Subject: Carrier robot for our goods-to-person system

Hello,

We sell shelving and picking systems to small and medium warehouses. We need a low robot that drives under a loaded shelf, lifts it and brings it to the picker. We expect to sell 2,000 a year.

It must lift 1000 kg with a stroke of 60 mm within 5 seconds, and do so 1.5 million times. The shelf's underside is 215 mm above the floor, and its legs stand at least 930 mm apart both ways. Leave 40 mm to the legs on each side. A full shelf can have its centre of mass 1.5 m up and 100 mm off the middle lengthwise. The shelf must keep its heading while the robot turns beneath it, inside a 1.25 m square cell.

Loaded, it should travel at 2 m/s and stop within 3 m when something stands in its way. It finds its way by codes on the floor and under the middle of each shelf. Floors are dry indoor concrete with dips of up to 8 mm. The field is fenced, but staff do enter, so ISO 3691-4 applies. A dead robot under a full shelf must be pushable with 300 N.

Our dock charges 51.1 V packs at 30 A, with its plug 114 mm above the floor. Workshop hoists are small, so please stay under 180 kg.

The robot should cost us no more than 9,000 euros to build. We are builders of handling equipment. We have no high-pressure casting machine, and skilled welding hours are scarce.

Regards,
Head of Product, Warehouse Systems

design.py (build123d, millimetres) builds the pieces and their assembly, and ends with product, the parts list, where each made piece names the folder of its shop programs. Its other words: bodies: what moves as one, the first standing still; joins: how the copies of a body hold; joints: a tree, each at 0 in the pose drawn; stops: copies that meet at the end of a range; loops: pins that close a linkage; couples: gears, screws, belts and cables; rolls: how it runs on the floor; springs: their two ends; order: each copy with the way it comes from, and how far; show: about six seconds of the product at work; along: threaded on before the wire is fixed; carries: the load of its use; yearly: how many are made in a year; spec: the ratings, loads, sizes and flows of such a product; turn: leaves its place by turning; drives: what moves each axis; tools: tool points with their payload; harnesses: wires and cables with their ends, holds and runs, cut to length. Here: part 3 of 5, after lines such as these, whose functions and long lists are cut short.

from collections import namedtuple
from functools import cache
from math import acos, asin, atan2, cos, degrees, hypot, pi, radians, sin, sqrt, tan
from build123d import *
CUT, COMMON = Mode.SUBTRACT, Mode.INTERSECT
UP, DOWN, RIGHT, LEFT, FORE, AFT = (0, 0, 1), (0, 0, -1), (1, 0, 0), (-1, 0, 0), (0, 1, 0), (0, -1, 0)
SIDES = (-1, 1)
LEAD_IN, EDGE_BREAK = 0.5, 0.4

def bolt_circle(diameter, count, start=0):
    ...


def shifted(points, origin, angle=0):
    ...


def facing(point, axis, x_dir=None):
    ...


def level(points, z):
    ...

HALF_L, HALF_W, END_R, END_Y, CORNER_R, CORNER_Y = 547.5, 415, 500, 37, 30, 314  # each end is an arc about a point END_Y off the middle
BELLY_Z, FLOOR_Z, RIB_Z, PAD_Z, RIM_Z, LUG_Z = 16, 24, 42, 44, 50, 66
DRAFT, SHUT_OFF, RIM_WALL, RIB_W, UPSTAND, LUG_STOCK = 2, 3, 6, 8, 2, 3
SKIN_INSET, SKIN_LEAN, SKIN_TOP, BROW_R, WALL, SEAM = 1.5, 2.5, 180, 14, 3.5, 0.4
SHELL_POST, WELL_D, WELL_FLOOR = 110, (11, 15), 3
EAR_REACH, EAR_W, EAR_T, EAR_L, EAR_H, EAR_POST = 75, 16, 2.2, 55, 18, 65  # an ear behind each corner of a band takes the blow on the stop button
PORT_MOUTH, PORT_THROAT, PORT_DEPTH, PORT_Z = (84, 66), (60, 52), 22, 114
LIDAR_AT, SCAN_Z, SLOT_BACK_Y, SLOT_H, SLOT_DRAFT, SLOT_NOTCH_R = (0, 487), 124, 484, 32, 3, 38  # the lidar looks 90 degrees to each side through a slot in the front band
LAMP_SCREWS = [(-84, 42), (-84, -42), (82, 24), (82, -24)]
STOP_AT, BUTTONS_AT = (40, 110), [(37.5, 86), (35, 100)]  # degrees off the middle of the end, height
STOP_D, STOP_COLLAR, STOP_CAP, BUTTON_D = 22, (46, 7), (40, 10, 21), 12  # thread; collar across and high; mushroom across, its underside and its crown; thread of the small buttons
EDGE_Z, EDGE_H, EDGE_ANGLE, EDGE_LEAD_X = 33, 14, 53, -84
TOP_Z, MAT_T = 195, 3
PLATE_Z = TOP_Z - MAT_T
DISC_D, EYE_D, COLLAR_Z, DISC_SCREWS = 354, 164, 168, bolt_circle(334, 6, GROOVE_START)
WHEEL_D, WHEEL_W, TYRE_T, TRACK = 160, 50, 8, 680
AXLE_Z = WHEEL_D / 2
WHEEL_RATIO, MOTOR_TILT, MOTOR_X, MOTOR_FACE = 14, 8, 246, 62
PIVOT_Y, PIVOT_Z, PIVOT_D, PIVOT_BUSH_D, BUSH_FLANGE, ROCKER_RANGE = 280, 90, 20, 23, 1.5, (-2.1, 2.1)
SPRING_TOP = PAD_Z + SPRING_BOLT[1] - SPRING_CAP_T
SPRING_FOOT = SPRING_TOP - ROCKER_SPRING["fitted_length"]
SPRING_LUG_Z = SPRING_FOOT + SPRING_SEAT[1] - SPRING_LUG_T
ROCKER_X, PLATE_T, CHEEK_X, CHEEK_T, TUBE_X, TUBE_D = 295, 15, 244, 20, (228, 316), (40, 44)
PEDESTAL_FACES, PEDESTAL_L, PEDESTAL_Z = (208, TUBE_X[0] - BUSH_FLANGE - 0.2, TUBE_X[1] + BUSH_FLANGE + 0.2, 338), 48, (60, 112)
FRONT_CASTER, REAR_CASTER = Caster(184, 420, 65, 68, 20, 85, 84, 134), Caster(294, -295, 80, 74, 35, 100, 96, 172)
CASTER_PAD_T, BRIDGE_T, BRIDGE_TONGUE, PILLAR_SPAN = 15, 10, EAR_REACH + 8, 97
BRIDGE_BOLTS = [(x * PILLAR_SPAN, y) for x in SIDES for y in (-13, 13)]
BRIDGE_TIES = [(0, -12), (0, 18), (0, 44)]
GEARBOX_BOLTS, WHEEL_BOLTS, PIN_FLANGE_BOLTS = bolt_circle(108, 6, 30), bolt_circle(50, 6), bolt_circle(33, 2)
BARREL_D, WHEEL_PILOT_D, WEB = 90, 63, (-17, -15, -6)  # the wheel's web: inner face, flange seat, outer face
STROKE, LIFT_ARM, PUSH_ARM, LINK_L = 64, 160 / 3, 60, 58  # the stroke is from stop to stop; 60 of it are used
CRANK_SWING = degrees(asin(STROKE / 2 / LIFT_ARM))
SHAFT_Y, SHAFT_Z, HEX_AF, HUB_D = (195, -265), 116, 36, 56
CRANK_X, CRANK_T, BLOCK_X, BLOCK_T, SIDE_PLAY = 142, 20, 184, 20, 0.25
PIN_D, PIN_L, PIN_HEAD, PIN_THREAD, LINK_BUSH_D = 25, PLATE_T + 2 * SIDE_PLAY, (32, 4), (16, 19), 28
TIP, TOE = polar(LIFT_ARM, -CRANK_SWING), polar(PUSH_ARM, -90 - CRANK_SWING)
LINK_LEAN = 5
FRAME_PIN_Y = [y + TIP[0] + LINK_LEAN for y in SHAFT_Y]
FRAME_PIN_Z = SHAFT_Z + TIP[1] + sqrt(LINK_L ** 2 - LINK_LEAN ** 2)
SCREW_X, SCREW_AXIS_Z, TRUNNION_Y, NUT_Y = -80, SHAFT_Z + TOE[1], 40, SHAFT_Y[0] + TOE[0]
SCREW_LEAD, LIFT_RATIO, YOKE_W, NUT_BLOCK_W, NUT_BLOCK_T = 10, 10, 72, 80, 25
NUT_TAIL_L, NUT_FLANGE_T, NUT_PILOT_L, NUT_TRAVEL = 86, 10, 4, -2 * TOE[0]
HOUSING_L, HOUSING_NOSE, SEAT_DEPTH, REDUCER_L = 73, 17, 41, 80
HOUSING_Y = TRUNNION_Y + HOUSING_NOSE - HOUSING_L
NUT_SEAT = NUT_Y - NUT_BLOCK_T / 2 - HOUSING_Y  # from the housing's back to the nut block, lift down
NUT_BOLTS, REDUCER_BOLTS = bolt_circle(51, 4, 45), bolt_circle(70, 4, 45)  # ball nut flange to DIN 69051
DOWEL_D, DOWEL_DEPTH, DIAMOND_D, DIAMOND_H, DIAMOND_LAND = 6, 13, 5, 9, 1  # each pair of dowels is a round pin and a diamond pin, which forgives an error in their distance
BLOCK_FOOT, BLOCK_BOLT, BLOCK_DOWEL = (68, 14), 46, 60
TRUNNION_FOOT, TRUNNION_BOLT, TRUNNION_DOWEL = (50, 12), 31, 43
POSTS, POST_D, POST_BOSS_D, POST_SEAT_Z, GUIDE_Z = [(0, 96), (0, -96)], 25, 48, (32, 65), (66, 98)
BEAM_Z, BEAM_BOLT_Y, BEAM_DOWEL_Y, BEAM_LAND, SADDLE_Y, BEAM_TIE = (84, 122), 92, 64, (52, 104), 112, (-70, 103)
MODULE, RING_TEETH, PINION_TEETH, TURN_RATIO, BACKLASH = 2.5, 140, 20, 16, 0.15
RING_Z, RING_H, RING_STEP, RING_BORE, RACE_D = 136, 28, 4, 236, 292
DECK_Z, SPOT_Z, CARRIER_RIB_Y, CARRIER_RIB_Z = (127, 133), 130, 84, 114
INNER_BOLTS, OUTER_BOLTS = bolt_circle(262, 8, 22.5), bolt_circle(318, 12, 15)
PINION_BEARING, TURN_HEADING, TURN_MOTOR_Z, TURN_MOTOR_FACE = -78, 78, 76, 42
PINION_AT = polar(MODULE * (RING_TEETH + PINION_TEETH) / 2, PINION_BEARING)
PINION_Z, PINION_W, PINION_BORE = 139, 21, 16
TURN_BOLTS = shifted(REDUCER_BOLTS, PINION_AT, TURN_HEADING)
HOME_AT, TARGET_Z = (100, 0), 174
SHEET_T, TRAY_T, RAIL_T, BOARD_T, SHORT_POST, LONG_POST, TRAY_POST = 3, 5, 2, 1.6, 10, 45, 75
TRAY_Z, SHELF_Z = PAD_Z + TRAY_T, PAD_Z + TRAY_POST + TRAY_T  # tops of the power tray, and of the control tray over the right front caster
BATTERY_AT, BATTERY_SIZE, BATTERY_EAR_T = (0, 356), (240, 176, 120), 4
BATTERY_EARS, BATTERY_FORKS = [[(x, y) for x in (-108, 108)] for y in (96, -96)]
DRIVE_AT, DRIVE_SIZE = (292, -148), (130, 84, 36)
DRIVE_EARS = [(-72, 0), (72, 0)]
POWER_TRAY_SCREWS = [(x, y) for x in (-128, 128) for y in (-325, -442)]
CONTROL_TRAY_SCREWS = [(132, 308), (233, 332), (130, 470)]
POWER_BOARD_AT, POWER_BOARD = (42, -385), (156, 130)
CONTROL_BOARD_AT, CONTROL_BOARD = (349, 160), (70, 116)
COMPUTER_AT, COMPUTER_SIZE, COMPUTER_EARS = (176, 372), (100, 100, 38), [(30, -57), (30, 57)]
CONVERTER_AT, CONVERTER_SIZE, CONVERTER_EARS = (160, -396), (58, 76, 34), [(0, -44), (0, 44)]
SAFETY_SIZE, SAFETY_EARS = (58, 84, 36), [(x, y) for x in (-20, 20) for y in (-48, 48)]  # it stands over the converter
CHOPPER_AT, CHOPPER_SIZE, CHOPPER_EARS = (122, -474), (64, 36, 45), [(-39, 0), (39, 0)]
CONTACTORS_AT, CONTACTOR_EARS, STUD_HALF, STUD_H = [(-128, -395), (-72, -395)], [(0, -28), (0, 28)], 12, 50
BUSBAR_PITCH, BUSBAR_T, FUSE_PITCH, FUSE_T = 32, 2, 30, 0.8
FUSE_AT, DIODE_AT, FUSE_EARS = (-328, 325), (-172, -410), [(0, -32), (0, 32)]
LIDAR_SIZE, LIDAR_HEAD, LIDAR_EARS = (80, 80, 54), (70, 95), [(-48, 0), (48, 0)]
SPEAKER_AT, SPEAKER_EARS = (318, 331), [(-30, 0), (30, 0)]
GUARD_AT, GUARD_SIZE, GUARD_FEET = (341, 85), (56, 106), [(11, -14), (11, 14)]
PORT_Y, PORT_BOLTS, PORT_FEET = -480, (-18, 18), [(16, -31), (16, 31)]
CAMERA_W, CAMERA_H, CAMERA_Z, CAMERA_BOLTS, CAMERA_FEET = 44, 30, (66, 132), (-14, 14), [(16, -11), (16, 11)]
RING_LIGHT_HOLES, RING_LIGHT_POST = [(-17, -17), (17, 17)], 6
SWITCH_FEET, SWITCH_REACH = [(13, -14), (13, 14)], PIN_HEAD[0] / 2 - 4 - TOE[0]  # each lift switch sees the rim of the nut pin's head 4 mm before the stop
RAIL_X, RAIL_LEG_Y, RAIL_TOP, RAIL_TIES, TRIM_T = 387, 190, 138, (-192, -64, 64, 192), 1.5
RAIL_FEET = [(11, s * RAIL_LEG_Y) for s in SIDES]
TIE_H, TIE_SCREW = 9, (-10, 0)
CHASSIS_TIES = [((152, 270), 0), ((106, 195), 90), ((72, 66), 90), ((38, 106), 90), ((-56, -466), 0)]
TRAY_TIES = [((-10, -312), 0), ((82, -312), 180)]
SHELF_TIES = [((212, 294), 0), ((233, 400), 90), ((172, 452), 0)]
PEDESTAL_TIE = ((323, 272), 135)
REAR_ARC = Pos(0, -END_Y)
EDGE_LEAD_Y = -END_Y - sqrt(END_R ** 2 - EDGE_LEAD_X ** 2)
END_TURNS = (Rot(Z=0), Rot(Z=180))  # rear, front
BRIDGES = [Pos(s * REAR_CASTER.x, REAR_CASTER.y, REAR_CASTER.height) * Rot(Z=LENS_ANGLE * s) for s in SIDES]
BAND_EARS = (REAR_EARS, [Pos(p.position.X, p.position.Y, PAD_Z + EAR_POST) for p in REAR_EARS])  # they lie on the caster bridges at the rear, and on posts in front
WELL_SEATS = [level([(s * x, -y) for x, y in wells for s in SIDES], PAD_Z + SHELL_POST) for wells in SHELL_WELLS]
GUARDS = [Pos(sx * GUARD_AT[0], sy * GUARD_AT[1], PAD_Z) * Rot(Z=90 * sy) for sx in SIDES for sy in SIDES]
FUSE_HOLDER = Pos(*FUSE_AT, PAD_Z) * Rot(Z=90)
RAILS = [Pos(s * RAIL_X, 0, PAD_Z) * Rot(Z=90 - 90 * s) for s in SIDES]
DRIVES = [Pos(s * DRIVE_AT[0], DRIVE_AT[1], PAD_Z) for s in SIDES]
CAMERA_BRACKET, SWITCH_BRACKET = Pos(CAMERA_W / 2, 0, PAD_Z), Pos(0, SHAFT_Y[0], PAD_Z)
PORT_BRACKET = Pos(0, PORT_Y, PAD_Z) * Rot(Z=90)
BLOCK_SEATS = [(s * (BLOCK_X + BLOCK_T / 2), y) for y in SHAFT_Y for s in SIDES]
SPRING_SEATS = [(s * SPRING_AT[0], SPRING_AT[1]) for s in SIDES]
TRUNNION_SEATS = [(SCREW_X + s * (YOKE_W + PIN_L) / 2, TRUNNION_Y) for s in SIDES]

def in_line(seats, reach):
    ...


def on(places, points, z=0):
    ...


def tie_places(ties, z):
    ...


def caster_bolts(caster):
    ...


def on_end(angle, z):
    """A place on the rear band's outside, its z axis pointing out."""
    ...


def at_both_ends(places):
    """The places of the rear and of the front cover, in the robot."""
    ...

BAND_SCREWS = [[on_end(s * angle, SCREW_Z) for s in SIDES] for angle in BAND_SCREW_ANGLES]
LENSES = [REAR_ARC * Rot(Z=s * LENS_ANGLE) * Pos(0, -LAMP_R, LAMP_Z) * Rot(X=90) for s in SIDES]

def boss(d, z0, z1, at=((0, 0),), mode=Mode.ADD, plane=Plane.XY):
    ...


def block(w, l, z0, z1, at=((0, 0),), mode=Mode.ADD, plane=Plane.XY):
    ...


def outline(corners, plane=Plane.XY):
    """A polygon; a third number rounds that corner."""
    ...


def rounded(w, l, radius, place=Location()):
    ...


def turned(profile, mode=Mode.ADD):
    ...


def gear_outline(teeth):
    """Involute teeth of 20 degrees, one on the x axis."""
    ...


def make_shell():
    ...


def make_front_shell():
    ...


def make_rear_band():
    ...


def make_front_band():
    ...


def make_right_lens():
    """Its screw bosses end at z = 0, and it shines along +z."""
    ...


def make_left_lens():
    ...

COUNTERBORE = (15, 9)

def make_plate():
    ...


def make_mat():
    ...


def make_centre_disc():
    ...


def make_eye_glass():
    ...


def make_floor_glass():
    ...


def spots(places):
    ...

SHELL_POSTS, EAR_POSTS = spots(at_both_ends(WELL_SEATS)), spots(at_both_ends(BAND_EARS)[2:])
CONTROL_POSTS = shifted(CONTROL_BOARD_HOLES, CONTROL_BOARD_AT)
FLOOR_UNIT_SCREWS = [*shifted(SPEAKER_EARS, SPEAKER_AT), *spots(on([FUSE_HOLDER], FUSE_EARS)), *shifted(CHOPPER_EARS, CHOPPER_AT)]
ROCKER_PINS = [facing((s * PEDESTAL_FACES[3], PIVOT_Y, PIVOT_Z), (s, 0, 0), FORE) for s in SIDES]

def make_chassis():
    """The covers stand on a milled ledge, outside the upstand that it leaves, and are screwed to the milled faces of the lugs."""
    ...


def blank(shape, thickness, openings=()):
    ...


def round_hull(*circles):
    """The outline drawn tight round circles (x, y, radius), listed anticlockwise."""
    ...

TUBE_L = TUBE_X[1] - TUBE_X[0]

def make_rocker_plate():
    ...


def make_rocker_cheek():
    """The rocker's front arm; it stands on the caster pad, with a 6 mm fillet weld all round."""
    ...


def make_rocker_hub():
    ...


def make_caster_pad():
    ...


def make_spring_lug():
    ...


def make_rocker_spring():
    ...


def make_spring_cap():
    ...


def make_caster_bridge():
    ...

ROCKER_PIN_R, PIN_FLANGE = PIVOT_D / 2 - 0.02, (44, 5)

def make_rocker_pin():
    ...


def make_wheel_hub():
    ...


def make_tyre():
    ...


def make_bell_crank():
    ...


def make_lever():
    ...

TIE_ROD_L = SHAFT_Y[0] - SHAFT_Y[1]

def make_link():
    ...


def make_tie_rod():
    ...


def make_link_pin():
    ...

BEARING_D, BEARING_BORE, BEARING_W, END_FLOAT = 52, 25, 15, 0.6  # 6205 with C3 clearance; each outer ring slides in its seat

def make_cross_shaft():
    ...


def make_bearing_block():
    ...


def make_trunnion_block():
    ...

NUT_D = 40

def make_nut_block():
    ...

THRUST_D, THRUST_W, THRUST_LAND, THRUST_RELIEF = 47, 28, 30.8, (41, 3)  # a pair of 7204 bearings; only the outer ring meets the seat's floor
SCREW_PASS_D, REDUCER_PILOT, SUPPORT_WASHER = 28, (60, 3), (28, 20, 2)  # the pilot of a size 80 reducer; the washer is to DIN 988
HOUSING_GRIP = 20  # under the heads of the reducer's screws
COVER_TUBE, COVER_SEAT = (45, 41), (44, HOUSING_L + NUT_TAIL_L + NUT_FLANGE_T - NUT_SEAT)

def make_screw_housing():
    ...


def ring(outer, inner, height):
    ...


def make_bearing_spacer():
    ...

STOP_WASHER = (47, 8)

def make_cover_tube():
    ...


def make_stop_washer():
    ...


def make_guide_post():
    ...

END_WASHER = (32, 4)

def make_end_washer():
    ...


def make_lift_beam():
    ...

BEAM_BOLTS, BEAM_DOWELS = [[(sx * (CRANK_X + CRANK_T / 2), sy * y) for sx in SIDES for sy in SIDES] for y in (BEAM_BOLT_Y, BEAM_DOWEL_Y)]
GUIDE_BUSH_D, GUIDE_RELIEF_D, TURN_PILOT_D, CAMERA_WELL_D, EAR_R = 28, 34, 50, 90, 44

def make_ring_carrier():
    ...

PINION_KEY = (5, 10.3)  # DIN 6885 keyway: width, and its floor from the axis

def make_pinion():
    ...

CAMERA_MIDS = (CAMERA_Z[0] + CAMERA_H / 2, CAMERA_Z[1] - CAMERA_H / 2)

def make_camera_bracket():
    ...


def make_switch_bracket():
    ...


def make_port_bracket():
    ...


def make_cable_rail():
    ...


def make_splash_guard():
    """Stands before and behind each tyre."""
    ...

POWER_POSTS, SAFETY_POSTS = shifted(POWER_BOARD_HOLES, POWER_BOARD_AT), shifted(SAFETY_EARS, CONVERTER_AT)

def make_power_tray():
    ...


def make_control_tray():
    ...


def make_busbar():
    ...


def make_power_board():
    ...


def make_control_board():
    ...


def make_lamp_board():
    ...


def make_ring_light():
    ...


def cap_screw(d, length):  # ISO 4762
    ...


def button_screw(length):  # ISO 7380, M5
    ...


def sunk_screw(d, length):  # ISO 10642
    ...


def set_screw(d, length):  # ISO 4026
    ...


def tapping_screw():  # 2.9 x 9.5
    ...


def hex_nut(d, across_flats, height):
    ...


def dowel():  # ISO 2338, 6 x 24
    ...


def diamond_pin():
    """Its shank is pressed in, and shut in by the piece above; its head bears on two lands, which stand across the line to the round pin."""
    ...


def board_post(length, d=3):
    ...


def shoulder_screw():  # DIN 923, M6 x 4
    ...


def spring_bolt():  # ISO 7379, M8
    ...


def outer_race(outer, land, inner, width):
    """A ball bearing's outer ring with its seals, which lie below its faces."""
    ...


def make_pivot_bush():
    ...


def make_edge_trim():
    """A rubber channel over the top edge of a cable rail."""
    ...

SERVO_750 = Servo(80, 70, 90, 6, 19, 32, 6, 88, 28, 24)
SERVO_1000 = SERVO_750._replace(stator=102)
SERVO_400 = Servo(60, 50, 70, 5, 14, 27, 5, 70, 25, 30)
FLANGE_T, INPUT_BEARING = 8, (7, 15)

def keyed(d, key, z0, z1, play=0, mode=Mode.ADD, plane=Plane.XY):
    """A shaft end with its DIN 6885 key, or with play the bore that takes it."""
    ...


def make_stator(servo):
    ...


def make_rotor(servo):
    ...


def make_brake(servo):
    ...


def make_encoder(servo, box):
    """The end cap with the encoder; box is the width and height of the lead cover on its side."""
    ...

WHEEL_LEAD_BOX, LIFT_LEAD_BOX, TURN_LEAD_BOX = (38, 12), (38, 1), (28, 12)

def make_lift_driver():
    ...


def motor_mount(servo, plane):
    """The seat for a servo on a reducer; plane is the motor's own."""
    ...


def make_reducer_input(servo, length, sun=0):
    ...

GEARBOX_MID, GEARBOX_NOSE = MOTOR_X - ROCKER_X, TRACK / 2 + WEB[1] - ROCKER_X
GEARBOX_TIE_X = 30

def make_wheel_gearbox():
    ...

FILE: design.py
def make_wheel_flange():
    with BuildPart() as output:
        boss(30, GEARBOX_MID - 15, 1)
        boss(55, 1, GEARBOX_NOSE - 7)
        boss(WHEEL_PILOT_D - 0.04, GEARBOX_NOSE - 7, GEARBOX_NOSE)
        chamfer(output.edges().group_by(Axis.Z)[-1], LEAD_IN)
        boss(6, GEARBOX_NOSE - 10, GEARBOX_NOSE, WHEEL_BOLTS, CUT)
    return output.part


# The lift reducer: its output face is z = 0 and the motor lies toward -z.
LIFT_MOTOR_PLANE = Plane.XY.offset(-REDUCER_L)


def make_lift_reducer():
    with BuildPart() as case:
        boss(80, -REDUCER_L, 0)
        extrude(rounded(80, 80, 5, Pos(Z=-REDUCER_L)), 24)
        boss(REDUCER_PILOT[0] - 0.04, 0, REDUCER_PILOT[1])
        boss(29.06, -REDUCER_L, 5, mode=CUT)
        boss(52.06, -30.03, -5.97, mode=CUT)
        boss(6, -12, 0, REDUCER_BOLTS, CUT)
        motor_mount(SERVO_750, LIFT_MOTOR_PLANE)
    return case.part


def make_lift_reducer_output():
    with BuildPart() as output:
        boss(29, -35, 2)
        boss(52, -30, -6)
        keyed(14, 5, -27, 2, 0.03, CUT)
        boss(13, -35, -29, mode=CUT)
    return output.part


THRUST_Z = SEAT_DEPTH - THRUST_W
SCREW_TIP, TIP_THREAD = NUT_SEAT + NUT_TRAVEL + NUT_BLOCK_T, 16
NIPPLE_SEAT, SLIP_WASHER = facing((27.5, 0, -NUT_FLANGE_T), DOWN, RIGHT), (36, 25.4, 1)
SPIRAL_L = SCREW_TIP - SLIP_WASHER[2] - NUT_SEAT - NUT_PILOT_L


def make_ball_screw():
    with BuildPart() as spindle:
        boss(25, SEAT_DEPTH + SUPPORT_WASHER[2], SCREW_TIP)
        boss(20, THRUST_Z - 8, SEAT_DEPTH + SUPPORT_WASHER[2])
        keyed(14, 5, -25, THRUST_Z - 8)
        boss(10, SCREW_TIP - TIP_THREAD, SCREW_TIP, mode=CUT)
    return spindle.part


def make_ball_nut():
    with BuildPart() as nut:
        boss(62, -NUT_FLANGE_T, 0)
        block(70, 48, -NUT_FLANGE_T, 0, mode=COMMON)
        boss(NUT_D - 0.04, -NUT_FLANGE_T - NUT_TAIL_L, NUT_PILOT_L)
        boss(25.06, -NUT_FLANGE_T - NUT_TAIL_L, NUT_PILOT_L, mode=CUT)
        boss(6.6, -NUT_FLANGE_T, 0, NUT_BOLTS, CUT)
        boss(6, -6, 0, mode=CUT, plane=Plane(NIPPLE_SEAT))
    return nut.part


def make_grease_nipple():  # DIN 71412 B, M6
    with BuildPart() as head:
        turned([(0, 0), (2.4, 0), (2.4, 8), (3.25, 9), (3.25, 10), (1.8, 12.5), (0, 12.5)])
    with BuildPart() as nipple:
        boss(6, -5.5, 0)
        block(9, 9, 0, 7.5)
        add(Pos(Z=4) * Rot(Z=-45) * Rot(Y=45) * head.part)
    return nipple.part


def make_spiral_cover():
    with BuildPart() as cover:
        turned([(18.4, 0), (19, 0), (14.1, SPIRAL_L), (13.5, SPIRAL_L)])
    return cover.part


def make_lock_nut():  # KM4
    with BuildPart() as nut:
        add(ring(32, 20, 6))
        block(4, 4, 0, 6, bolt_circle(32, 4), CUT)
    return nut.part


# The turn reducer: its output face is z = 0 and the motor lies toward +x.
TURN_MOTOR_PLANE = Plane((TURN_MOTOR_FACE, 0, TURN_MOTOR_Z - BEAM_Z[1]), x_dir=DOWN, z_dir=LEFT)
PINION_SEAT = PINION_Z - BEAM_Z[1]


def make_turn_reducer():
    low = TURN_MOTOR_Z - 30 - BEAM_Z[1]
    with BuildPart() as case:
        extrude(outline([(-31, -31, 6), (TURN_MOTOR_FACE, -31), (TURN_MOTOR_FACE, 31), (-31, 31, 6)]), low)
        block(12, 70, -14, 0, [(TURN_MOTOR_FACE - 5, 0)], CUT)
        boss(TURN_PILOT_D - 0.04, 0, 5)
        boss(22.06, low + 14, 5, mode=CUT)
        boss(5, -10, 0, REDUCER_BOLTS, CUT)
        boss(24.06, 0, TURN_MOTOR_FACE, mode=CUT, plane=TURN_MOTOR_PLANE)
        motor_mount(SERVO_400, TURN_MOTOR_PLANE)
    return case.part


def make_turn_reducer_output():
    tip = PINION_SEAT + PINION_W - 0.5
    with BuildPart() as output:
        boss(22, TURN_MOTOR_Z - BEAM_Z[1] - 14, PINION_SEAT)
        keyed(PINION_BORE, PINION_KEY[0], PINION_SEAT, tip, -0.03)
        boss(6, tip - 15, tip, mode=CUT)
    return output.part


def make_inner_ring():
    with BuildPart() as race:
        add(ring(RACE_D - 2, RING_BORE, RING_H - RING_STEP))
        turned([(RACE_D / 2 - 2, 9), (RACE_D / 2 - 0.04, 9), (RACE_D / 2 - 0.04, 19), (RACE_D / 2 - 2, 19)])  # the row of balls
        boss(9, 0, RING_H, INNER_BOLTS, CUT)
        boss(14, 15, RING_H, INNER_BOLTS, CUT)
    return race.part


def make_toothed_ring():
    with BuildPart() as race:
        blank(gear_outline(RING_TEETH), RING_H - RING_STEP, [(RACE_D, [(0, 0)]), (8, shifted(OUTER_BOLTS, (0, 0), -PINION_BEARING))])
    return race.part


def make_caster_plate(caster):
    with BuildPart() as plate:
        extrude(rounded(caster.plate, caster.plate, 10), -8)
        boss(caster.plate - 18, -14, -8)
        boss(8, -8, 0, caster_bolts(caster), CUT)
        boss(30.06, -14, -3, mode=CUT)
    return plate.part


def caster_axle(caster):
    return Plane((0, -caster.trail, caster.d / 2 - caster.height), x_dir=FORE, z_dir=RIGHT)


def make_caster_fork(caster):
    _, y, z = caster_axle(caster).origin
    with BuildPart() as fork:
        boss(30, -15, -3.5)
        boss(caster.plate - 14, -18.5, -14.05)
        extrude(outline([(26, -18), (-33, -18), (y - 22, z - 14, 12), (y + 12, z - 14, 12)], Plane.YZ), 6, both=True)
        boss(15.06, -7, 7, mode=CUT, plane=caster_axle(caster))
    return fork.part


def make_caster_wheel(caster):
    r, side = caster.d / 2, caster.width / 2
    with BuildPart() as wheel:
        turned([(0, 0), (7.5, 0), (7.5, 6.1), (r, 7, 3), (r, side, 3), (r - 7.5, side), (r - 9.5, side - 4), (0, side - 4)])
        mirror(about=Plane.XY)
    return wheel.part


# ================================================================ bought electrics
def boxed(size, ears, d, ear_t=3):
    """A case with screw lugs."""
    with BuildPart() as case:
        blank(rounded(*size[:2], 4), size[2])
        for x, y in ears:
            root = (max(min(x, size[0] / 2 - 9), 9 - size[0] / 2), max(min(y, size[1] / 2 - 9), 9 - size[1] / 2))
            blank(round_hull((*root, d + 1.5), (x, y, d + 1.5)), ear_t, [(d + 0.5, [(x, y)])])
    return case.part


def socket(w, h, depth, place):
    block(w + 0.4, h + 0.4, -depth, 0, mode=CUT, plane=Plane(place))
    block(w / 2, 1.6, -depth, -0.5, plane=Plane(place))  # the contacts


BATTERY_SOCKETS = {"out": facing((-BATTERY_SIZE[0] / 2, -56, 94), LEFT, FORE), "data": facing((BATTERY_SIZE[0] / 2, -62, 94), RIGHT, FORE)}
DRIVE_SOCKETS = {"supply": Pos(0, -28, DRIVE_SIZE[2]), "motor": Pos(0, 2, DRIVE_SIZE[2]), "feedback": Pos(0, 26, DRIVE_SIZE[2]), "bus": Pos(26, -28, DRIVE_SIZE[2])}
COMPUTER_SOCKETS = {"down": facing((-4, -50, 28), AFT, RIGHT), "up": facing((16, -50, 28), AFT, RIGHT), "supply": facing((-30, -50, 15), AFT, RIGHT), "lidar": facing((-36, 50, 24), FORE, RIGHT)}
ANTENNA_SEATS = [facing((x, COMPUTER_SIZE[1] / 2, 27), FORE) for x in (-12, 16)]
SAFETY_SOCKETS = {name: facing((-SAFETY_SIZE[0] / 2, y, 24), LEFT, FORE) for name, y in (("safety", -15), ("speed", 20))}


def make_battery():
    """Its rear lugs are forks that slide under the heads of two shoulder screws."""
    with BuildPart() as battery:
        add(boxed(BATTERY_SIZE, BATTERY_EARS + BATTERY_FORKS, 6, BATTERY_EAR_T))
        extrude([rounded(8.4, 20, 4, Pos(x, y - 5.5)) for x, y in BATTERY_FORKS], BATTERY_EAR_T, mode=CUT)
        socket(35.5, 16, 15, BATTERY_SOCKETS["out"])  # SB50
        socket(6.9, 6.9, 6, BATTERY_SOCKETS["data"])  # Micro-Fit
        block(24, 100, BATTERY_SIZE[2] - 14, BATTERY_SIZE[2], [(-75, 0), (75, 0)], CUT)  # grips
    return battery.part


def make_safety_controller():
    with BuildPart() as unit:
        add(boxed(SAFETY_SIZE, SAFETY_EARS, 3, BOARD_T))
        socket(30.9, 6.9, 6, SAFETY_SOCKETS["safety"])  # Micro-Fit
        socket(24.9, 6.9, 6, SAFETY_SOCKETS["speed"])
    return unit.part


def make_brake_chopper():
    with BuildPart() as unit:
        add(boxed(CHOPPER_SIZE, CHOPPER_EARS, 4))
        block(3.5, 40, CHOPPER_SIZE[2] - 8, CHOPPER_SIZE[2], [(x, 0) for x in range(-24, 12, 7)], CUT)
    return unit.part


def make_wheel_drive():
    with BuildPart() as drive:
        add(boxed(DRIVE_SIZE, DRIVE_EARS, 5))
        for name, size in (("supply", (15.5, 8.2, 8)), ("motor", (19, 8, 8)), ("feedback", (6.9, 6.9, 6)), ("bus", (17.3, 5.7, 5))):  # XT60, MR60, Micro-Fit, JST XH
            socket(*size, DRIVE_SOCKETS[name])
        block(3, 100, DRIVE_SIZE[2] - 6, DRIVE_SIZE[2], [(s * x, 0) for s in SIDES for x in (40, 46, 52, 58)], CUT)
    return drive.part


def make_computer():
    with BuildPart() as computer:
        add(boxed(COMPUTER_SIZE, COMPUTER_EARS, 4))
        for name, size in (("down", (16, 8, 12)), ("up", (16, 8, 12)), ("supply", (6.9, 6.9, 6)), ("lidar", (13.5, 13, 13))):  # USB-A, Micro-Fit, RJ45
            socket(*size, COMPUTER_SOCKETS[name])
        block(110, 4, COMPUTER_SIZE[2] - 4, COMPUTER_SIZE[2], [(0, y) for y in range(-36, 37, 8)], CUT)
        for place in ANTENNA_SEATS:
            boss(6.35, 0, 6, plane=Plane(place))  # SMA
    return computer.part


def make_antenna():
    with BuildPart() as antenna:
        turned([(3.175, 0), (4.5, 0), (4.5, 10), (3.5, 50, 3), (0, 50), (0, 7), (3.175, 7)])
    return antenna.part


def make_converter():
    with BuildPart() as converter:
        add(boxed(CONVERTER_SIZE, CONVERTER_EARS, 4))
        block(3.5, 80, CONVERTER_SIZE[2] - 6, CONVERTER_SIZE[2], [(x, 0) for x in range(-21, 22, 7)], CUT)
    return converter.part


CONTACTOR_STUDS, FUSE_STUDS, STUD_L = bolt_circle(2 * STUD_HALF, 2), bolt_circle(FUSE_PITCH, 2, 90), 11


def make_contactor():
    with BuildPart() as contactor:
        add(boxed((30, 30, 3), CONTACTOR_EARS, 4))
        boss(44, 0, STUD_H - 2)
        boss(13, STUD_H - 2, STUD_H, CONTACTOR_STUDS)
        boss(6, STUD_H, STUD_H + STUD_L, CONTACTOR_STUDS)
        block(2, 36, STUD_H - 2, STUD_H + STUD_L)
    return contactor.part

def make_fuse_holder():
    with BuildPart() as holder:
        add(boxed((22, 52, STUD_H - FUSE_T), FUSE_EARS, 4))
        block(14, 15, STUD_H - 6, STUD_H, mode=CUT)
        boss(6, STUD_H - FUSE_T, STUD_H + STUD_L, FUSE_STUDS)
    return holder.part


def make_charge_diode():
    with BuildPart() as diode:
        add(boxed((26, 52, STUD_H - 2), FUSE_EARS, 4))
        block(4, 3, 8, STUD_H - 8, [(s * 13, y) for s in SIDES for y in range(-18, 19, 6)], CUT)
        boss(13, STUD_H - 2, STUD_H, FUSE_STUDS)
        boss(6, STUD_H, STUD_H + STUD_L, FUSE_STUDS)
    return diode.part


def make_fuse():
    with BuildPart() as fuse:
        blank(rounded(12, FUSE_PITCH + 12, 3), FUSE_T, [(6.4, FUSE_STUDS)])
        block(12, 13, -3.5, 4.3)
    return fuse.part


LIDAR_SOCKET, LIDAR_LEAD = [facing((LIDAR_SIZE[0] / 2, y, 42), RIGHT, FORE) for y in (-14, 16)]


def make_lidar():
    r, foot, top = LIDAR_HEAD[0] / 2, LIDAR_SIZE[2], LIDAR_HEAD[1]
    with BuildPart() as lidar:
        add(boxed(LIDAR_SIZE, LIDAR_EARS, 5))
        boss(12, -9, 0, mode=CUT, plane=Plane(LIDAR_SOCKET))  # M12
        boss(6, -9, -0.5, plane=Plane(LIDAR_SOCKET))  # the contacts
        turned([(0, foot), (r - 7, foot), (r, top - 6), (r, top, 3), (0, top)])
    return lidar.part


def make_speaker():
    with BuildPart() as speaker:
        add(boxed((46, 30, 18), SPEAKER_EARS, 4))
        extrude(rounded(38, 22, 10, Pos(Z=16)), 2, mode=CUT)
    return speaker.part


def make_camera():
    """It looks along +z, and its lead leaves toward +x."""
    with BuildPart() as camera:
        extrude(rounded(CAMERA_W, CAMERA_W, 3), -CAMERA_H)
        turned([(0, 0), (8, 0), (8, 15), (6.5, 15), (5, 13.5), (0, 14.5)])
        boss(6, 0, RING_LIGHT_POST, RING_LIGHT_HOLES)
        boss(3, 0, RING_LIGHT_POST, RING_LIGHT_HOLES, CUT)
        boss(8, CAMERA_W / 2, CAMERA_W / 2 + 6, [(0, -CAMERA_H / 2)], plane=Plane.YZ)
        boss(3, CAMERA_W / 2 - 7, CAMERA_W / 2, [(y, -CAMERA_H / 2) for y in CAMERA_BOLTS], CUT, Plane.YZ)
    return camera.part


SWITCH_L = 45


def make_proximity_switch():
    with BuildPart() as switch:
        turned([(0, 0), (5.5, 0), (6, -0.5), (6, 4 - SWITCH_L), (4, 4 - SWITCH_L), (3, -SWITCH_L), (0, -SWITCH_L)])
    return switch.part


PORT_L, PORT_FLOOR, PORT_PINS, INSERT_SCREWS = 31, 14, [(0, -10), (0, 10)], [(x, y) for x in (-9, 9) for y in (-14, 14)]
POWER_PIN, PILOT_PIN, PILOT_PINS = (8, 14), (3, 8), [(-8, 0), (8, 0)]  # the short pins make last and break first


def make_charge_port():
    """Its back is z = 0, and its mouth looks along +z."""
    with BuildPart() as port:
        blank(rounded(PORT_THROAT[0] - 2, PORT_THROAT[1] - 2, 5), PORT_L)
        loft([rounded(26, 36, 4, Pos(Z=PORT_FLOOR)), rounded(50, 44, 4, Pos(Z=PORT_L))], ruled=True, mode=CUT)
        boss(5, 0, 11, [(x, 0) for x in PORT_BOLTS], CUT)
        boss(3, PORT_FLOOR - 8, PORT_FLOOR, INSERT_SCREWS, CUT)
    return port.part


def make_charge_pin(d, length):
    with BuildPart() as pin:
        turned([(0, 0), (d / 2, 0), (d / 2, length, d / 4), (0, length)])
    return pin.part


STOP_L, BUTTON_L, SWITCH_THREAD_L = 34, 24, 14


def switch_barrel(d, length):
    return [(0, -length), (d / 2 - 1, -length), (d / 2 - 1, -SWITCH_THREAD_L), (d / 2, -SWITCH_THREAD_L), (d / 2, 0)]


def make_push_button():
    r = BUTTON_D / 2
    with BuildPart() as button:
        turned([*switch_barrel(BUTTON_D, BUTTON_L), (r + 1, 0), (r + 1, 0.7), (r, 1.5), (r - 1.5, 1.5), (r - 2, 2), (0, 2)])
    return button.part


def make_stop_button():
    """Its collar stands on the band, round the mushroom's stem."""
    r, height = STOP_COLLAR[0] / 2, STOP_COLLAR[1]
    with BuildPart() as button:
        turned([*switch_barrel(STOP_D, STOP_L), (r, 0), (r, height - 2), (r - 2, height), (r - 7, height), (r - 8, height - 2), (0, height - 2)])
    return button.part


def make_stop_cap():
    (d, under, crown), stem, foot = STOP_CAP, STOP_D / 2 + 2, STOP_COLLAR[1] - 2
    with BuildPart() as cap:
        with BuildSketch(Plane.XZ) as half:
            with BuildLine():
                Polyline((0, crown), (0, foot), (stem, foot), (stem, under), (d / 2, under), (d / 2, crown - 3))
                TangentArc((0, crown), (d / 2, crown - 3), tangent=(1, 0))
            make_face()
            fillet(half.vertices().sort_by_distance((d / 2, crown - 3, 0))[0], 3)
        revolve(axis=Axis.Z)
    return cap.part


EDGE_LEAD = facing((EDGE_LEAD_X, EDGE_LEAD_Y + 11, EDGE_Z), FORE)


def make_safety_edge():
    back = lambda z: (END_R + 0.1 - (z - BELLY_Z) * tan(radians(DRAFT)), z)
    low, high = EDGE_Z - EDGE_H / 2, EDGE_Z + EDGE_H / 2
    with BuildPart() as edge:
        section = outline([back(low), (HALF_L - END_Y, low + 1, 5), (HALF_L - END_Y, high - 1, 5), back(high)], Plane.XZ)
        revolve(REAR_ARC * Rot(Z=-90 - EDGE_ANGLE) * section, REAR_ARC.z_axis, 2 * EDGE_ANGLE)
        with Locations(*[REAR_ARC * Rot(Z=s * EDGE_ANGLE) * Pos(0, -END_R - 2, EDGE_Z) * Rot(Z=35 * s) for s in SIDES]):  # its ends run out
            Box(60, 20, 2 * EDGE_H, align=(Align.CENTER, Align.MAX, Align.CENTER), mode=CUT)
        boss(5.6, -14, 0, plane=Plane(EDGE_LEAD))
    return edge.part


# ================================================================ places of the copies
def sideways(x, y, z, turn=0):
    """For a piece cut from plate: its left face at x, turned about the robot's x axis."""
    return Pos(x, y, z) * Rot(X=turn) * Plane.YZ.location


def outward(side, x, y, z, turn=0):
    """On that side of the robot, z pointing out and x forward."""
    return Pos(side * x, y, z) * Rot(X=turn) * facing((0, 0, 0), (side, 0, 0), FORE)


def left_face(side, x, thickness):
    return x if side > 0 else -x - thickness


def motor_screws(servo, place):
    return [p * Rot(X=180) for p in on([place], bolt_circle(servo.bolts, 4, 45), -FLANGE_T)]


FLIP = Rot(X=180)
GEARBOXES = [outward(s, ROCKER_X, 0, AXLE_Z, MOTOR_TILT) for s in SIDES]
WHEEL_FLANGES, WHEELS = [[outward(s, x, 0, AXLE_Z) for s in SIDES] for x in (ROCKER_X, TRACK / 2)]
MOTOR_AXES = [Pos(s * MOTOR_X, 0, AXLE_Z) * Rot(X=MOTOR_TILT) for s in SIDES]
WHEEL_MOTORS = [axis * facing((0, MOTOR_FACE, 0), AFT, RIGHT) for axis in MOTOR_AXES]
ROCKER_HUBS = [outward(s, TUBE_X[0], PIVOT_Y, PIVOT_Z) for s in SIDES]
FRONT_CASTERS, REAR_CASTERS = [[Pos(s * caster.x, caster.y, caster.height) for s in SIDES] for caster in (FRONT_CASTER, REAR_CASTER)]
CORNERS = [(s, y) for y in SHAFT_Y for s in SIDES]
LINK_X, TIE_X, LINK_TURN = CRANK_X - SIDE_PLAY - PLATE_T, CRANK_X + CRANK_T + SIDE_PLAY, degrees(acos(LINK_LEAN / LINK_L))
CRANKS = [sideways(left_face(s, CRANK_X, CRANK_T), y, SHAFT_Z, -CRANK_SWING) for s, y in CORNERS]
LINKS = [sideways(left_face(s, LINK_X, PLATE_T), y + TIP[0], SHAFT_Z + TIP[1], LINK_TURN) for s, y in CORNERS]
TIE_RODS = [sideways(left_face(s, TIE_X, PLATE_T), SHAFT_Y[1] + TOE[0], SCREW_AXIS_Z) for s in SIDES]
LEVERS = [sideways(SCREW_X + (s * (NUT_BLOCK_W + PIN_L) - PLATE_T) / 2, SHAFT_Y[0], SHAFT_Z, -CRANK_SWING) for s in SIDES]
TRUNNIONS = [sideways(x - PLATE_T / 2, y, SCREW_AXIS_Z) for x, y in TRUNNION_SEATS]
SHAFT_BEARINGS = [outward(s, BLOCK_X, y, SHAFT_Z) for s, y in CORNERS]
LINK_BUSHES = on(LINKS, [(0, 0), (LINK_L, 0)]) + on(TIE_RODS, [(TIE_ROD_L, 0), (0, 0)]) + on(LEVERS, [(0, -PUSH_ARM)]) + TRUNNIONS
PINS = ([outward(s, CRANK_X - PIN_L, y + TIP[0], SHAFT_Z + TIP[1]) for s, y in CORNERS]  # links to cranks
        + [outward(s, CRANK_X - PIN_L, y, FRAME_PIN_Z) for y in FRAME_PIN_Y for s in SIDES]  # links to beams
        + [outward(s, CRANK_X + CRANK_T + PIN_L, y + TOE[0], SCREW_AXIS_Z) * FLIP for s, y in CORNERS]  # tie rods to cranks
        + [facing((SCREW_X + s * (width / 2 + PIN_L), y, SCREW_AXIS_Z), (-s, 0, 0)) for y, width in ((NUT_Y, NUT_BLOCK_W), (TRUNNION_Y, YOKE_W)) for s in SIDES])
BLOCKS = [p * Pos(Z=BLOCK_T) * (FLIP if s < 0 else Rot(Y=180)) for p, (s, _) in zip(SHAFT_BEARINGS, CORNERS)]
DOWELS, DIAMOND_PINS = [level(spots(on(BLOCKS, [(s * BLOCK_DOWEL, 0)], BLOCK_T / 2) + on(TRUNNIONS, [(s * TRUNNION_DOWEL, 0)], PLATE_T / 2)), PAD_Z) + level(BEAM_DOWELS[k::2], BEAM_Z[1])
                        for k, s in enumerate(SIDES)]
HUB_SCREWS = [p * facing((0, HEX_AF / 2 + 10, t / 2), FORE) for places, t in ((CRANKS, CRANK_T), (LEVERS, PLATE_T)) for p in places]
ACTUATOR = facing((SCREW_X, HOUSING_Y, SCREW_AXIS_Z), FORE, RIGHT)
LIFT_MOTOR = ACTUATOR * LIFT_MOTOR_PLANE.location * Rot(Z=-90)  # its driver lies inboard, away from the lift beam
BALL_NUT = ACTUATOR * Pos(Z=NUT_SEAT)
TURN_REDUCER = Pos(*PINION_AT, BEAM_Z[1]) * Rot(Z=TURN_HEADING)
TURN_MOTOR = TURN_REDUCER * TURN_MOTOR_PLANE.location
PINION = Pos(*PINION_AT, PINION_Z) * Rot(Z=PINION_BEARING + 180 / PINION_TEETH)
CAMERAS = [facing((0, 0, CAMERA_Z[0]), DOWN, RIGHT), Pos(Z=CAMERA_Z[1])]
SENSING_GAP = 1.5
SWITCHES = ([facing((SCREW_X + NUT_BLOCK_W / 2 + PIN_L + PIN_HEAD[1] + SENSING_GAP, SHAFT_Y[0] + s * SWITCH_REACH, SCREW_AXIS_Z), LEFT) for s in SIDES]
            + [Pos(*HOME_AT, TARGET_Z - 6 - SENSING_GAP)])  # lift down, lift up, plate at zero
SWITCH_NUTS = [facing((x, SHAFT_Y[0] + s * SWITCH_REACH, SCREW_AXIS_Z), way, UP) for x, way in ((0, LEFT), (SHEET_T, RIGHT)) for s in SIDES] + [Pos(*HOME_AT, DECK_Z[1])]
STUD_Z, LUG_T = TRAY_Z + STUD_H, 1
STUDS = (level([*shifted(FUSE_STUDS[::-1], DIODE_AT), *[p for at in CONTACTORS_AT for p in shifted(CONTACTOR_STUDS[::-1], at)]], STUD_Z)  # from the charge port to the drives
         + on([FUSE_HOLDER], FUSE_STUDS[::-1], STUD_H))  # from the battery
STUD_STACKS = (LUG_T, BUSBAR_T + LUG_T, BUSBAR_T + LUG_T, BUSBAR_T, BUSBAR_T + LUG_T, LUG_T, LUG_T, LUG_T)
PORT = facing((0, PORT_Y, PORT_Z), AFT, RIGHT)
LAMP_BOARDS = [turn * lens * Rot(Z=90 - 90 * s) * Pos(Z=-BOARD_T) for turn in END_TURNS for s, lens in zip(SIDES, LENSES)]
STOPS = [turn * on_end(*STOP_AT) for turn in END_TURNS]
BUTTONS = [on_end(*at) for at in BUTTONS_AT]
TIE_MOUNTS = (tie_places(CHASSIS_TIES, PAD_Z) + tie_places([PEDESTAL_TIE], PEDESTAL_Z[1]) + tie_places(TRAY_TIES, TRAY_Z) + tie_places(SHELF_TIES, SHELF_Z)
              + [Pos(p.position) * Rot(Z=angle) * Pos(-TIE_SCREW[0], 0) for p, angle in zip(on(BRIDGES, BRIDGE_TIES, BRIDGE_T), (-45, -60, -60, -135, -120, -120))]
              + [axis * Pos(0, GEARBOX_TIE_X, 40) * Rot(Z=90) for axis in MOTOR_AXES] + [facing((CRANK_X, *BEAM_TIE), LEFT, FORE)])
FIRST_TRAY_TIE = len(CHASSIS_TIES) + 2
FIRST_SHELF_TIE = FIRST_TRAY_TIE + len(TRAY_TIES)
FIRST_BRIDGE_TIE = FIRST_SHELF_TIE + len(SHELF_TIES)
FIRST_GEARBOX_TIE, BEAM_TIE_NUMBER = FIRST_BRIDGE_TIE + 2 * len(BRIDGE_TIES), len(TIE_MOUNTS)
COMPUTER, BATTERY, SAFETY_CONTROLLER, CHOPPER = Pos(*COMPUTER_AT, SHELF_Z), Pos(*BATTERY_AT, PAD_Z), Pos(*CONVERTER_AT, TRAY_Z + LONG_POST), Pos(*CHOPPER_AT, PAD_Z)


def each(piece, places):
    return [place * piece for place in places]


def raised(places, z):
    return [place * Pos(Z=z) for place in places]


if __name__ == "__main__":
    assembly = Compound(children=[
        make_chassis(),  # Chassis-1
        make_shell(),  # Shell-1
        END_TURNS[1] * make_front_shell(),  # Front shell-1
        make_rear_band(),  # Rear band-1
        END_TURNS[1] * make_front_band(),  # Front band-1
        *each(make_left_lens(), [turn * LENSES[0] for turn in END_TURNS]),  # Left lens
        *each(make_right_lens(), [turn * LENSES[1] for turn in END_TURNS]),  # Right lens
        *each(make_lamp_board(), LAMP_BOARDS),  # Lamp board
        *each(tapping_screw(), [p * FLIP for p in on(LAMP_BOARDS, LAMP_SCREWS)]),  # Lamp screw
        *each(button_screw(12), at_both_ends([pair + raised(ears, EAR_T) for pair, ears in zip(BAND_SCREWS, BAND_EARS)])),  # Band screw
        *each(button_screw(12), raised(at_both_ends(WELL_SEATS), WELL_FLOOR)),  # Shell screw
        *each(board_post(EAR_POST, 5), level(EAR_POSTS, PAD_Z)),  # Band standoff
        *each(board_post(SHELL_POST, 5), level(SHELL_POSTS, PAD_Z)),  # Shell standoff
        *each(make_safety_edge(), END_TURNS),  # Safety edge
        *each(make_stop_button(), STOPS),  # Stop button
        *each(make_stop_cap(), STOPS),  # Stop button cap
        *each(hex_nut(STOP_D, 25, 3), raised(STOPS, -WALL - 3.15)),  # Stop button nut
        BUTTONS[0] * make_push_button(),  # Push button-1
        BUTTONS[1] * make_push_button(),  # Release button-1
        *each(hex_nut(BUTTON_D, 15, 3), raised(BUTTONS, -WALL - 3.1)),  # Push button nut
        make_plate(),  # Plate-1
        Pos(Z=PLATE_Z) * make_mat(),  # Mat-1
        Pos(Z=COLLAR_Z) * make_eye_glass(),  # Eye glass-1
        Pos(Z=FLOOR_Z) * make_floor_glass(),  # Floor glass-1
        Pos(Z=PLATE_Z) * make_centre_disc(),  # Centre disc-1
        *each(sunk_screw(4, 12), level(DISC_SCREWS, TOP_Z)),  # Disc screw
        *each(cap_screw(8, 35), level(OUTER_BOLTS, PLATE_Z - COUNTERBORE[1])),  # Plate screw
        facing((*HOME_AT, TARGET_Z), DOWN) * cap_screw(6, 10),  # Home target screw-1
        *each(make_rocker_plate(), [sideways(left_face(s, ROCKER_X, PLATE_T), PIVOT_Y, PIVOT_Z) for s in SIDES]),  # Rocker plate
        *each(make_rocker_cheek(), [sideways(left_face(s, CHEEK_X, CHEEK_T), PIVOT_Y, PIVOT_Z) for s in SIDES]),  # Rocker cheek
        *each(make_rocker_hub(), ROCKER_HUBS),  # Rocker hub
        *each(make_caster_pad(), [FRONT_CASTERS[0] * Pos(Z=CASTER_PAD_T) * Rot(Y=180), FRONT_CASTERS[1]]),  # Caster pad
        *each(make_spring_lug(), level(SPRING_SEATS, SPRING_LUG_Z)),  # Spring lug
        *each(make_rocker_spring(), level(SPRING_SEATS, SPRING_FOOT)),  # Rocker spring
        *each(make_spring_cap(), level(SPRING_SEATS, SPRING_TOP)),  # Spring cap
        *each(spring_bolt(), level(SPRING_SEATS, PAD_Z)),  # Spring bolt
        *each(make_rocker_pin(), [p * FLIP for p in ROCKER_PINS]),  # Rocker pin
        *each(cap_screw(5, 16), on(ROCKER_PINS, PIN_FLANGE_BOLTS, PIN_FLANGE[1])),  # Rocker pin screw
        *each(make_pivot_bush(), [hub * end for hub in ROCKER_HUBS for end in (FLIP, Pos(Z=TUBE_L))]),  # Pivot bush
        *each(make_wheel_gearbox(), GEARBOXES),  # Wheel gearbox
        *each(make_wheel_flange(), WHEEL_FLANGES),  # Wheel gearbox output
        *each(make_reducer_input(SERVO_1000, MOTOR_FACE - 16), WHEEL_MOTORS),  # Wheel gearbox input
        *each(cap_screw(6, 25), on(GEARBOXES, GEARBOX_BOLTS, PLATE_T)),  # Gearbox screw
        *each(make_stator(SERVO_1000), WHEEL_MOTORS),  # Wheel stator
        *each(make_rotor(SERVO_1000), WHEEL_MOTORS),  # Wheel rotor
        *each(make_brake(SERVO_1000), WHEEL_MOTORS),  # Wheel brake
        *each(make_encoder(SERVO_1000, WHEEL_LEAD_BOX), WHEEL_MOTORS),  # Wheel encoder
        *each(cap_screw(6, 20), [p for motor in (*WHEEL_MOTORS, LIFT_MOTOR) for p in motor_screws(SERVO_750, motor)]),  # Motor screw
        *each(make_wheel_hub(), WHEELS),  # Wheel hub
        *each(make_tyre(), WHEELS),  # Tyre
        *each(cap_screw(6, 16), on(WHEELS, WHEEL_BOLTS, WEB[2])),  # Wheel screw
        *each(make_caster_bridge(), BRIDGES),  # Caster bridge
        *each(cap_screw(8, 25), on(BRIDGES, BRIDGE_BOLTS, BRIDGE_T)),  # Bridge screw
        *each(make_caster_plate(FRONT_CASTER), FRONT_CASTERS),  # Caster plate
        *each(make_caster_fork(FRONT_CASTER), FRONT_CASTERS),  # Caster fork
        *each(make_caster_wheel(FRONT_CASTER), [p * caster_axle(FRONT_CASTER).location for p in FRONT_CASTERS]),  # Caster wheel
        *each(make_caster_plate(REAR_CASTER), BRIDGES),  # Rear caster plate
        *each(make_caster_fork(REAR_CASTER), REAR_CASTERS),  # Rear caster fork
        *each(make_caster_wheel(REAR_CASTER), [p * caster_axle(REAR_CASTER).location for p in REAR_CASTERS]),  # Rear caster wheel
        *each(cap_screw(8, 25), on(FRONT_CASTERS, caster_bolts(FRONT_CASTER), CASTER_PAD_T) + on(BRIDGES, caster_bolts(REAR_CASTER), BRIDGE_T)),  # Caster screw
        *each(make_splash_guard(), GUARDS),  # Splash guard
        *each(cap_screw(5, 12), on(GUARDS, GUARD_FEET, RAIL_T)),  # Guard screw
        *each(make_cross_shaft(), [sideways(0, y, SHAFT_Z, -CRANK_SWING) for y in SHAFT_Y]),  # Cross shaft
        *each(make_bell_crank(), CRANKS),  # Bell crank
        *each(make_lever(), LEVERS),  # Lever
        *each(set_screw(8, 10), HUB_SCREWS),  # Hub set screw
        *each(make_link(), LINKS),  # Link
        *each(make_tie_rod(), TIE_RODS),  # Tie rod
        *each(make_link_pin(), PINS),  # Link pin
        *each(ring(LINK_BUSH_D + 0.05, PIN_D + 0.02, PLATE_T), LINK_BUSHES),  # Link bush
        *each(make_bearing_block(), BLOCKS),  # Bearing block
        *each(ring(33.6, BEARING_BORE, BEARING_W), SHAFT_BEARINGS),  # Shaft bearing inner
        *each(outer_race(BEARING_D, 44, 33.6, BEARING_W), SHAFT_BEARINGS),  # Shaft bearing outer
        *each(cap_screw(10, 30), level(in_line(BLOCK_SEATS, BLOCK_BOLT), PAD_Z + BLOCK_FOOT[1])),  # Block screw
        *each(make_trunnion_block(), TRUNNIONS),  # Trunnion block
        *each(cap_screw(8, 30), level(in_line(TRUNNION_SEATS, TRUNNION_BOLT), PAD_Z + TRUNNION_FOOT[1])),  # Trunnion screw
        *each(dowel(), raised(DOWELS, -DOWEL_DEPTH)),  # Dowel
        *each(diamond_pin(), DIAMOND_PINS),  # Diamond pin
        ACTUATOR * Pos(Z=HOUSING_L) * FLIP * make_screw_housing(),  # Screw housing-1
        ACTUATOR * make_ball_screw(),  # Ball screw-1
        BALL_NUT * make_ball_nut(),  # Ball nut-1
        BALL_NUT * Pos(Z=NUT_BLOCK_T) * FLIP * make_nut_block(),  # Nut block-1
        *each(cap_screw(6, 20), [p * FLIP for p in on([BALL_NUT], NUT_BOLTS, -10)]),  # Nut screw
        ACTUATOR * Pos(Z=THRUST_Z) * ring(THRUST_LAND, 20, THRUST_W),  # Thrust bearing inner-1
        ACTUATOR * Pos(Z=THRUST_Z) * outer_race(THRUST_D, 38, THRUST_LAND, THRUST_W),  # Thrust bearing outer-1
        ACTUATOR * Pos(Z=SEAT_DEPTH) * ring(*SUPPORT_WASHER),  # Support washer-1
        ACTUATOR * Pos(Z=THRUST_Z - 6) * make_lock_nut(),  # Lock nut-1
        ACTUATOR * Pos(Z=REDUCER_PILOT[1]) * make_bearing_spacer(),  # Bearing spacer-1
        ACTUATOR * Pos(Z=HOUSING_L - COVER_SEAT[1]) * make_cover_tube(),  # Cover tube-1
        BALL_NUT * NIPPLE_SEAT * make_grease_nipple(),  # Grease nipple-1
        BALL_NUT * Pos(Z=NUT_PILOT_L) * make_spiral_cover(),  # Spiral cover-1
        ACTUATOR * Pos(Z=SCREW_TIP - SLIP_WASHER[2]) * ring(*SLIP_WASHER),  # Slip washer-1
        ACTUATOR * Pos(Z=SCREW_TIP) * make_stop_washer(),  # Stop washer-1
        ACTUATOR * Pos(Z=SCREW_TIP + STOP_WASHER[1]) * sunk_screw(10, 20),  # Stop screw-1
        ACTUATOR * make_lift_reducer(),  # Lift reducer-1
        ACTUATOR * make_lift_reducer_output(),  # Lift reducer output-1
        LIFT_MOTOR * make_reducer_input(SERVO_750, REDUCER_L - 36, sun=6),  # Lift reducer input-1
        *each(cap_screw(6, 30), on([ACTUATOR], REDUCER_BOLTS, HOUSING_GRIP)),  # Reducer screw
        LIFT_MOTOR * make_stator(SERVO_750),  # Lift stator-1
        LIFT_MOTOR * make_rotor(SERVO_750),  # Lift rotor-1
        LIFT_MOTOR * make_brake(SERVO_750),  # Lift brake-1
        LIFT_MOTOR * make_encoder(SERVO_750, LIFT_LEAD_BOX),  # Lift encoder-1
        LIFT_MOTOR * make_lift_driver(),  # Lift driver-1
        *each(make_guide_post(), level(POSTS, 0)),  # Guide post
        *each(sunk_screw(6, 25), [p * FLIP for p in level(POSTS, BELLY_Z)]),  # Post screw
        *each(ring(GUIDE_BUSH_D + 0.05, POST_D + 0.04, 30), level(POSTS, GUIDE_Z[0] + 1)),  # Guide bush
        *each(make_lift_beam(), [sideways(left_face(s, CRANK_X, CRANK_T), 0, 0) for s in SIDES]),  # Lift beam
        make_ring_carrier(),  # Ring carrier-1
        *each(cap_screw(8, 20), level(BEAM_BOLTS, SPOT_Z)),  # Beam screw
        Pos(Z=RING_Z) * make_inner_ring(),  # Slewing ring inner-1
        Pos(Z=RING_Z + RING_STEP) * Rot(Z=PINION_BEARING) * make_toothed_ring(),  # Slewing ring gear-1
        *each(cap_screw(8, 30), level(INNER_BOLTS, RING_Z + 15)),  # Ring screw
        TURN_REDUCER * make_turn_reducer(),  # Turn reducer-1
        PINION * Pos(Z=-PINION_SEAT) * make_turn_reducer_output(),  # Turn reducer output-1
        TURN_MOTOR * make_reducer_input(SERVO_400, TURN_MOTOR_FACE - 12),  # Turn reducer input-1
        *each(cap_screw(5, 16), level(TURN_BOLTS, SPOT_Z) + motor_screws(SERVO_400, TURN_MOTOR)),  # Turn drive screw
        TURN_MOTOR * make_stator(SERVO_400),  # Turn stator-1
        TURN_MOTOR * make_rotor(SERVO_400),  # Turn rotor-1
        TURN_MOTOR * make_brake(SERVO_400),  # Turn brake-1
        TURN_MOTOR * make_encoder(SERVO_400, TURN_LEAD_BOX),  # Turn encoder-1
        PINION * make_pinion(),  # Pinion-1
        PINION * Pos(Z=PINION_W) * make_end_washer(),  # End washer-1
        PINION * Pos(Z=PINION_W + END_WASHER[1]) * sunk_screw(6, 16),  # End screw-1
        CAMERA_BRACKET * make_camera_bracket(),  # Camera bracket-1

        *each(make_camera(), CAMERAS),  # Code camera
        *each(cap_screw(3, 8), [facing((CAMERA_W / 2 + SHEET_T, y, z), RIGHT) for z in CAMERA_MIDS for y in CAMERA_BOLTS]),  # Camera screw
        *each(make_ring_light(), raised([CAMERAS[0] * Rot(Z=180), CAMERAS[1]], RING_LIGHT_POST)),  # Ring light
        *each(cap_screw(3, 6), on(CAMERAS, RING_LIGHT_HOLES, RING_LIGHT_POST + BOARD_T)),  # Ring light screw
        SWITCH_BRACKET * make_switch_bracket(),  # Switch bracket-1
        *each(make_proximity_switch(), SWITCHES),  # Proximity switch
        *each(hex_nut(12, 18, 6), SWITCH_NUTS),  # Switch nut
        PORT_BRACKET * make_port_bracket(),  # Port bracket-1
        PORT * make_charge_port(),  # Charge port-1
        *each(make_charge_pin(*POWER_PIN), on([PORT], PORT_PINS, PORT_FLOOR)),  # Charge contact
        *each(make_charge_pin(*PILOT_PIN), on([PORT], PILOT_PINS, PORT_FLOOR)),  # Pilot contact
        *each(cap_screw(3, 6), on([PORT], INSERT_SCREWS, PORT_FLOOR)),  # Port insert screw
        *each(cap_screw(5, 12), [p * FLIP for p in on([PORT], [(x, 0) for x in PORT_BOLTS], -SHEET_T)]),  # Port screw
        *each(cap_screw(5, 12), on([CAMERA_BRACKET], CAMERA_FEET, SHEET_T) + on([SWITCH_BRACKET], SWITCH_FEET, SHEET_T) + on([PORT_BRACKET], PORT_FEET, SHEET_T)),  # Bracket screw
        *each(make_cable_rail(), RAILS),  # Cable rail
        *each(cap_screw(5, 12), on(RAILS, RAIL_FEET, RAIL_T)),  # Rail screw
        *each(make_edge_trim(), raised(RAILS, RAIL_TOP - PAD_Z)),  # Edge trim
        BATTERY * make_battery(),  # Battery-1
        *each(cap_screw(6, 16), on([BATTERY], BATTERY_EARS, BATTERY_EAR_T)),  # Battery screw
        *each(shoulder_screw(), on([BATTERY], BATTERY_FORKS)),  # Shoulder screw
        *each(make_wheel_drive(), DRIVES),  # Wheel drive
        Pos(*LIDAR_AT, PAD_Z) * make_lidar(),  # Lidar-1
        *each(cap_screw(5, 12), on(DRIVES, DRIVE_EARS, 3) + level(shifted(LIDAR_EARS, LIDAR_AT), PAD_Z + 3)),  # Lug screw
        Pos(*SPEAKER_AT, PAD_Z) * make_speaker(),  # Speaker-1
        CHOPPER * make_brake_chopper(),  # Brake chopper-1
        FUSE_HOLDER * make_fuse_holder(),  # Fuse holder-1
        FUSE_HOLDER * Pos(Z=STUD_H - FUSE_T) * make_fuse(),  # Main fuse-1
        *each(cap_screw(4, 10), level(FLOOR_UNIT_SCREWS, PAD_Z + 3)),  # Ear screw
        Pos(Z=PAD_Z) * make_power_tray(),  # Power tray-1
        Pos(Z=SHELF_Z - TRAY_T) * make_control_tray(),  # Control tray-1
        *each(board_post(TRAY_POST, 5), level(CONTROL_TRAY_SCREWS, PAD_Z)),  # Tray standoff
        *each(cap_screw(5, 12), level(POWER_TRAY_SCREWS, TRAY_Z) + level(CONTROL_TRAY_SCREWS, SHELF_Z)),  # Tray screw
        Pos(*POWER_BOARD_AT, TRAY_Z + SHORT_POST) * make_power_board(),  # Power board-1
        Pos(*CONTROL_BOARD_AT, PAD_Z + SHORT_POST) * make_control_board(),  # Control board-1
        SAFETY_CONTROLLER * make_safety_controller(),  # Safety controller-1
        *each(board_post(SHORT_POST), level(POWER_POSTS, TRAY_Z) + level(CONTROL_POSTS, PAD_Z)),  # Short standoff
        *each(board_post(LONG_POST), level(SAFETY_POSTS, TRAY_Z)),  # Long standoff
        *each(cap_screw(3, 6), raised(level(POWER_POSTS, TRAY_Z + SHORT_POST) + level(CONTROL_POSTS, PAD_Z + SHORT_POST) + level(SAFETY_POSTS, TRAY_Z + LONG_POST), BOARD_T)),  # Board screw
        Pos(*CONVERTER_AT, TRAY_Z) * make_converter(),  # Converter-1
        *each(make_contactor(), level(CONTACTORS_AT, TRAY_Z)),  # Contactor
        Pos(*DIODE_AT, TRAY_Z) * make_charge_diode(),  # Charge diode-1
        *each(make_busbar(), [Pos(x - STUD_HALF - BUSBAR_PITCH / 2, y, STUD_Z) for x, y in CONTACTORS_AT]),  # Busbar
        *each(hex_nut(6, 10, 5.2), [stud * Pos(Z=stack) for stud, stack in zip(STUDS, STUD_STACKS)]),  # Terminal nut
        COMPUTER * make_computer(),  # Computer-1
        *each(make_antenna(), [COMPUTER * p for p in ANTENNA_SEATS]),  # Antenna
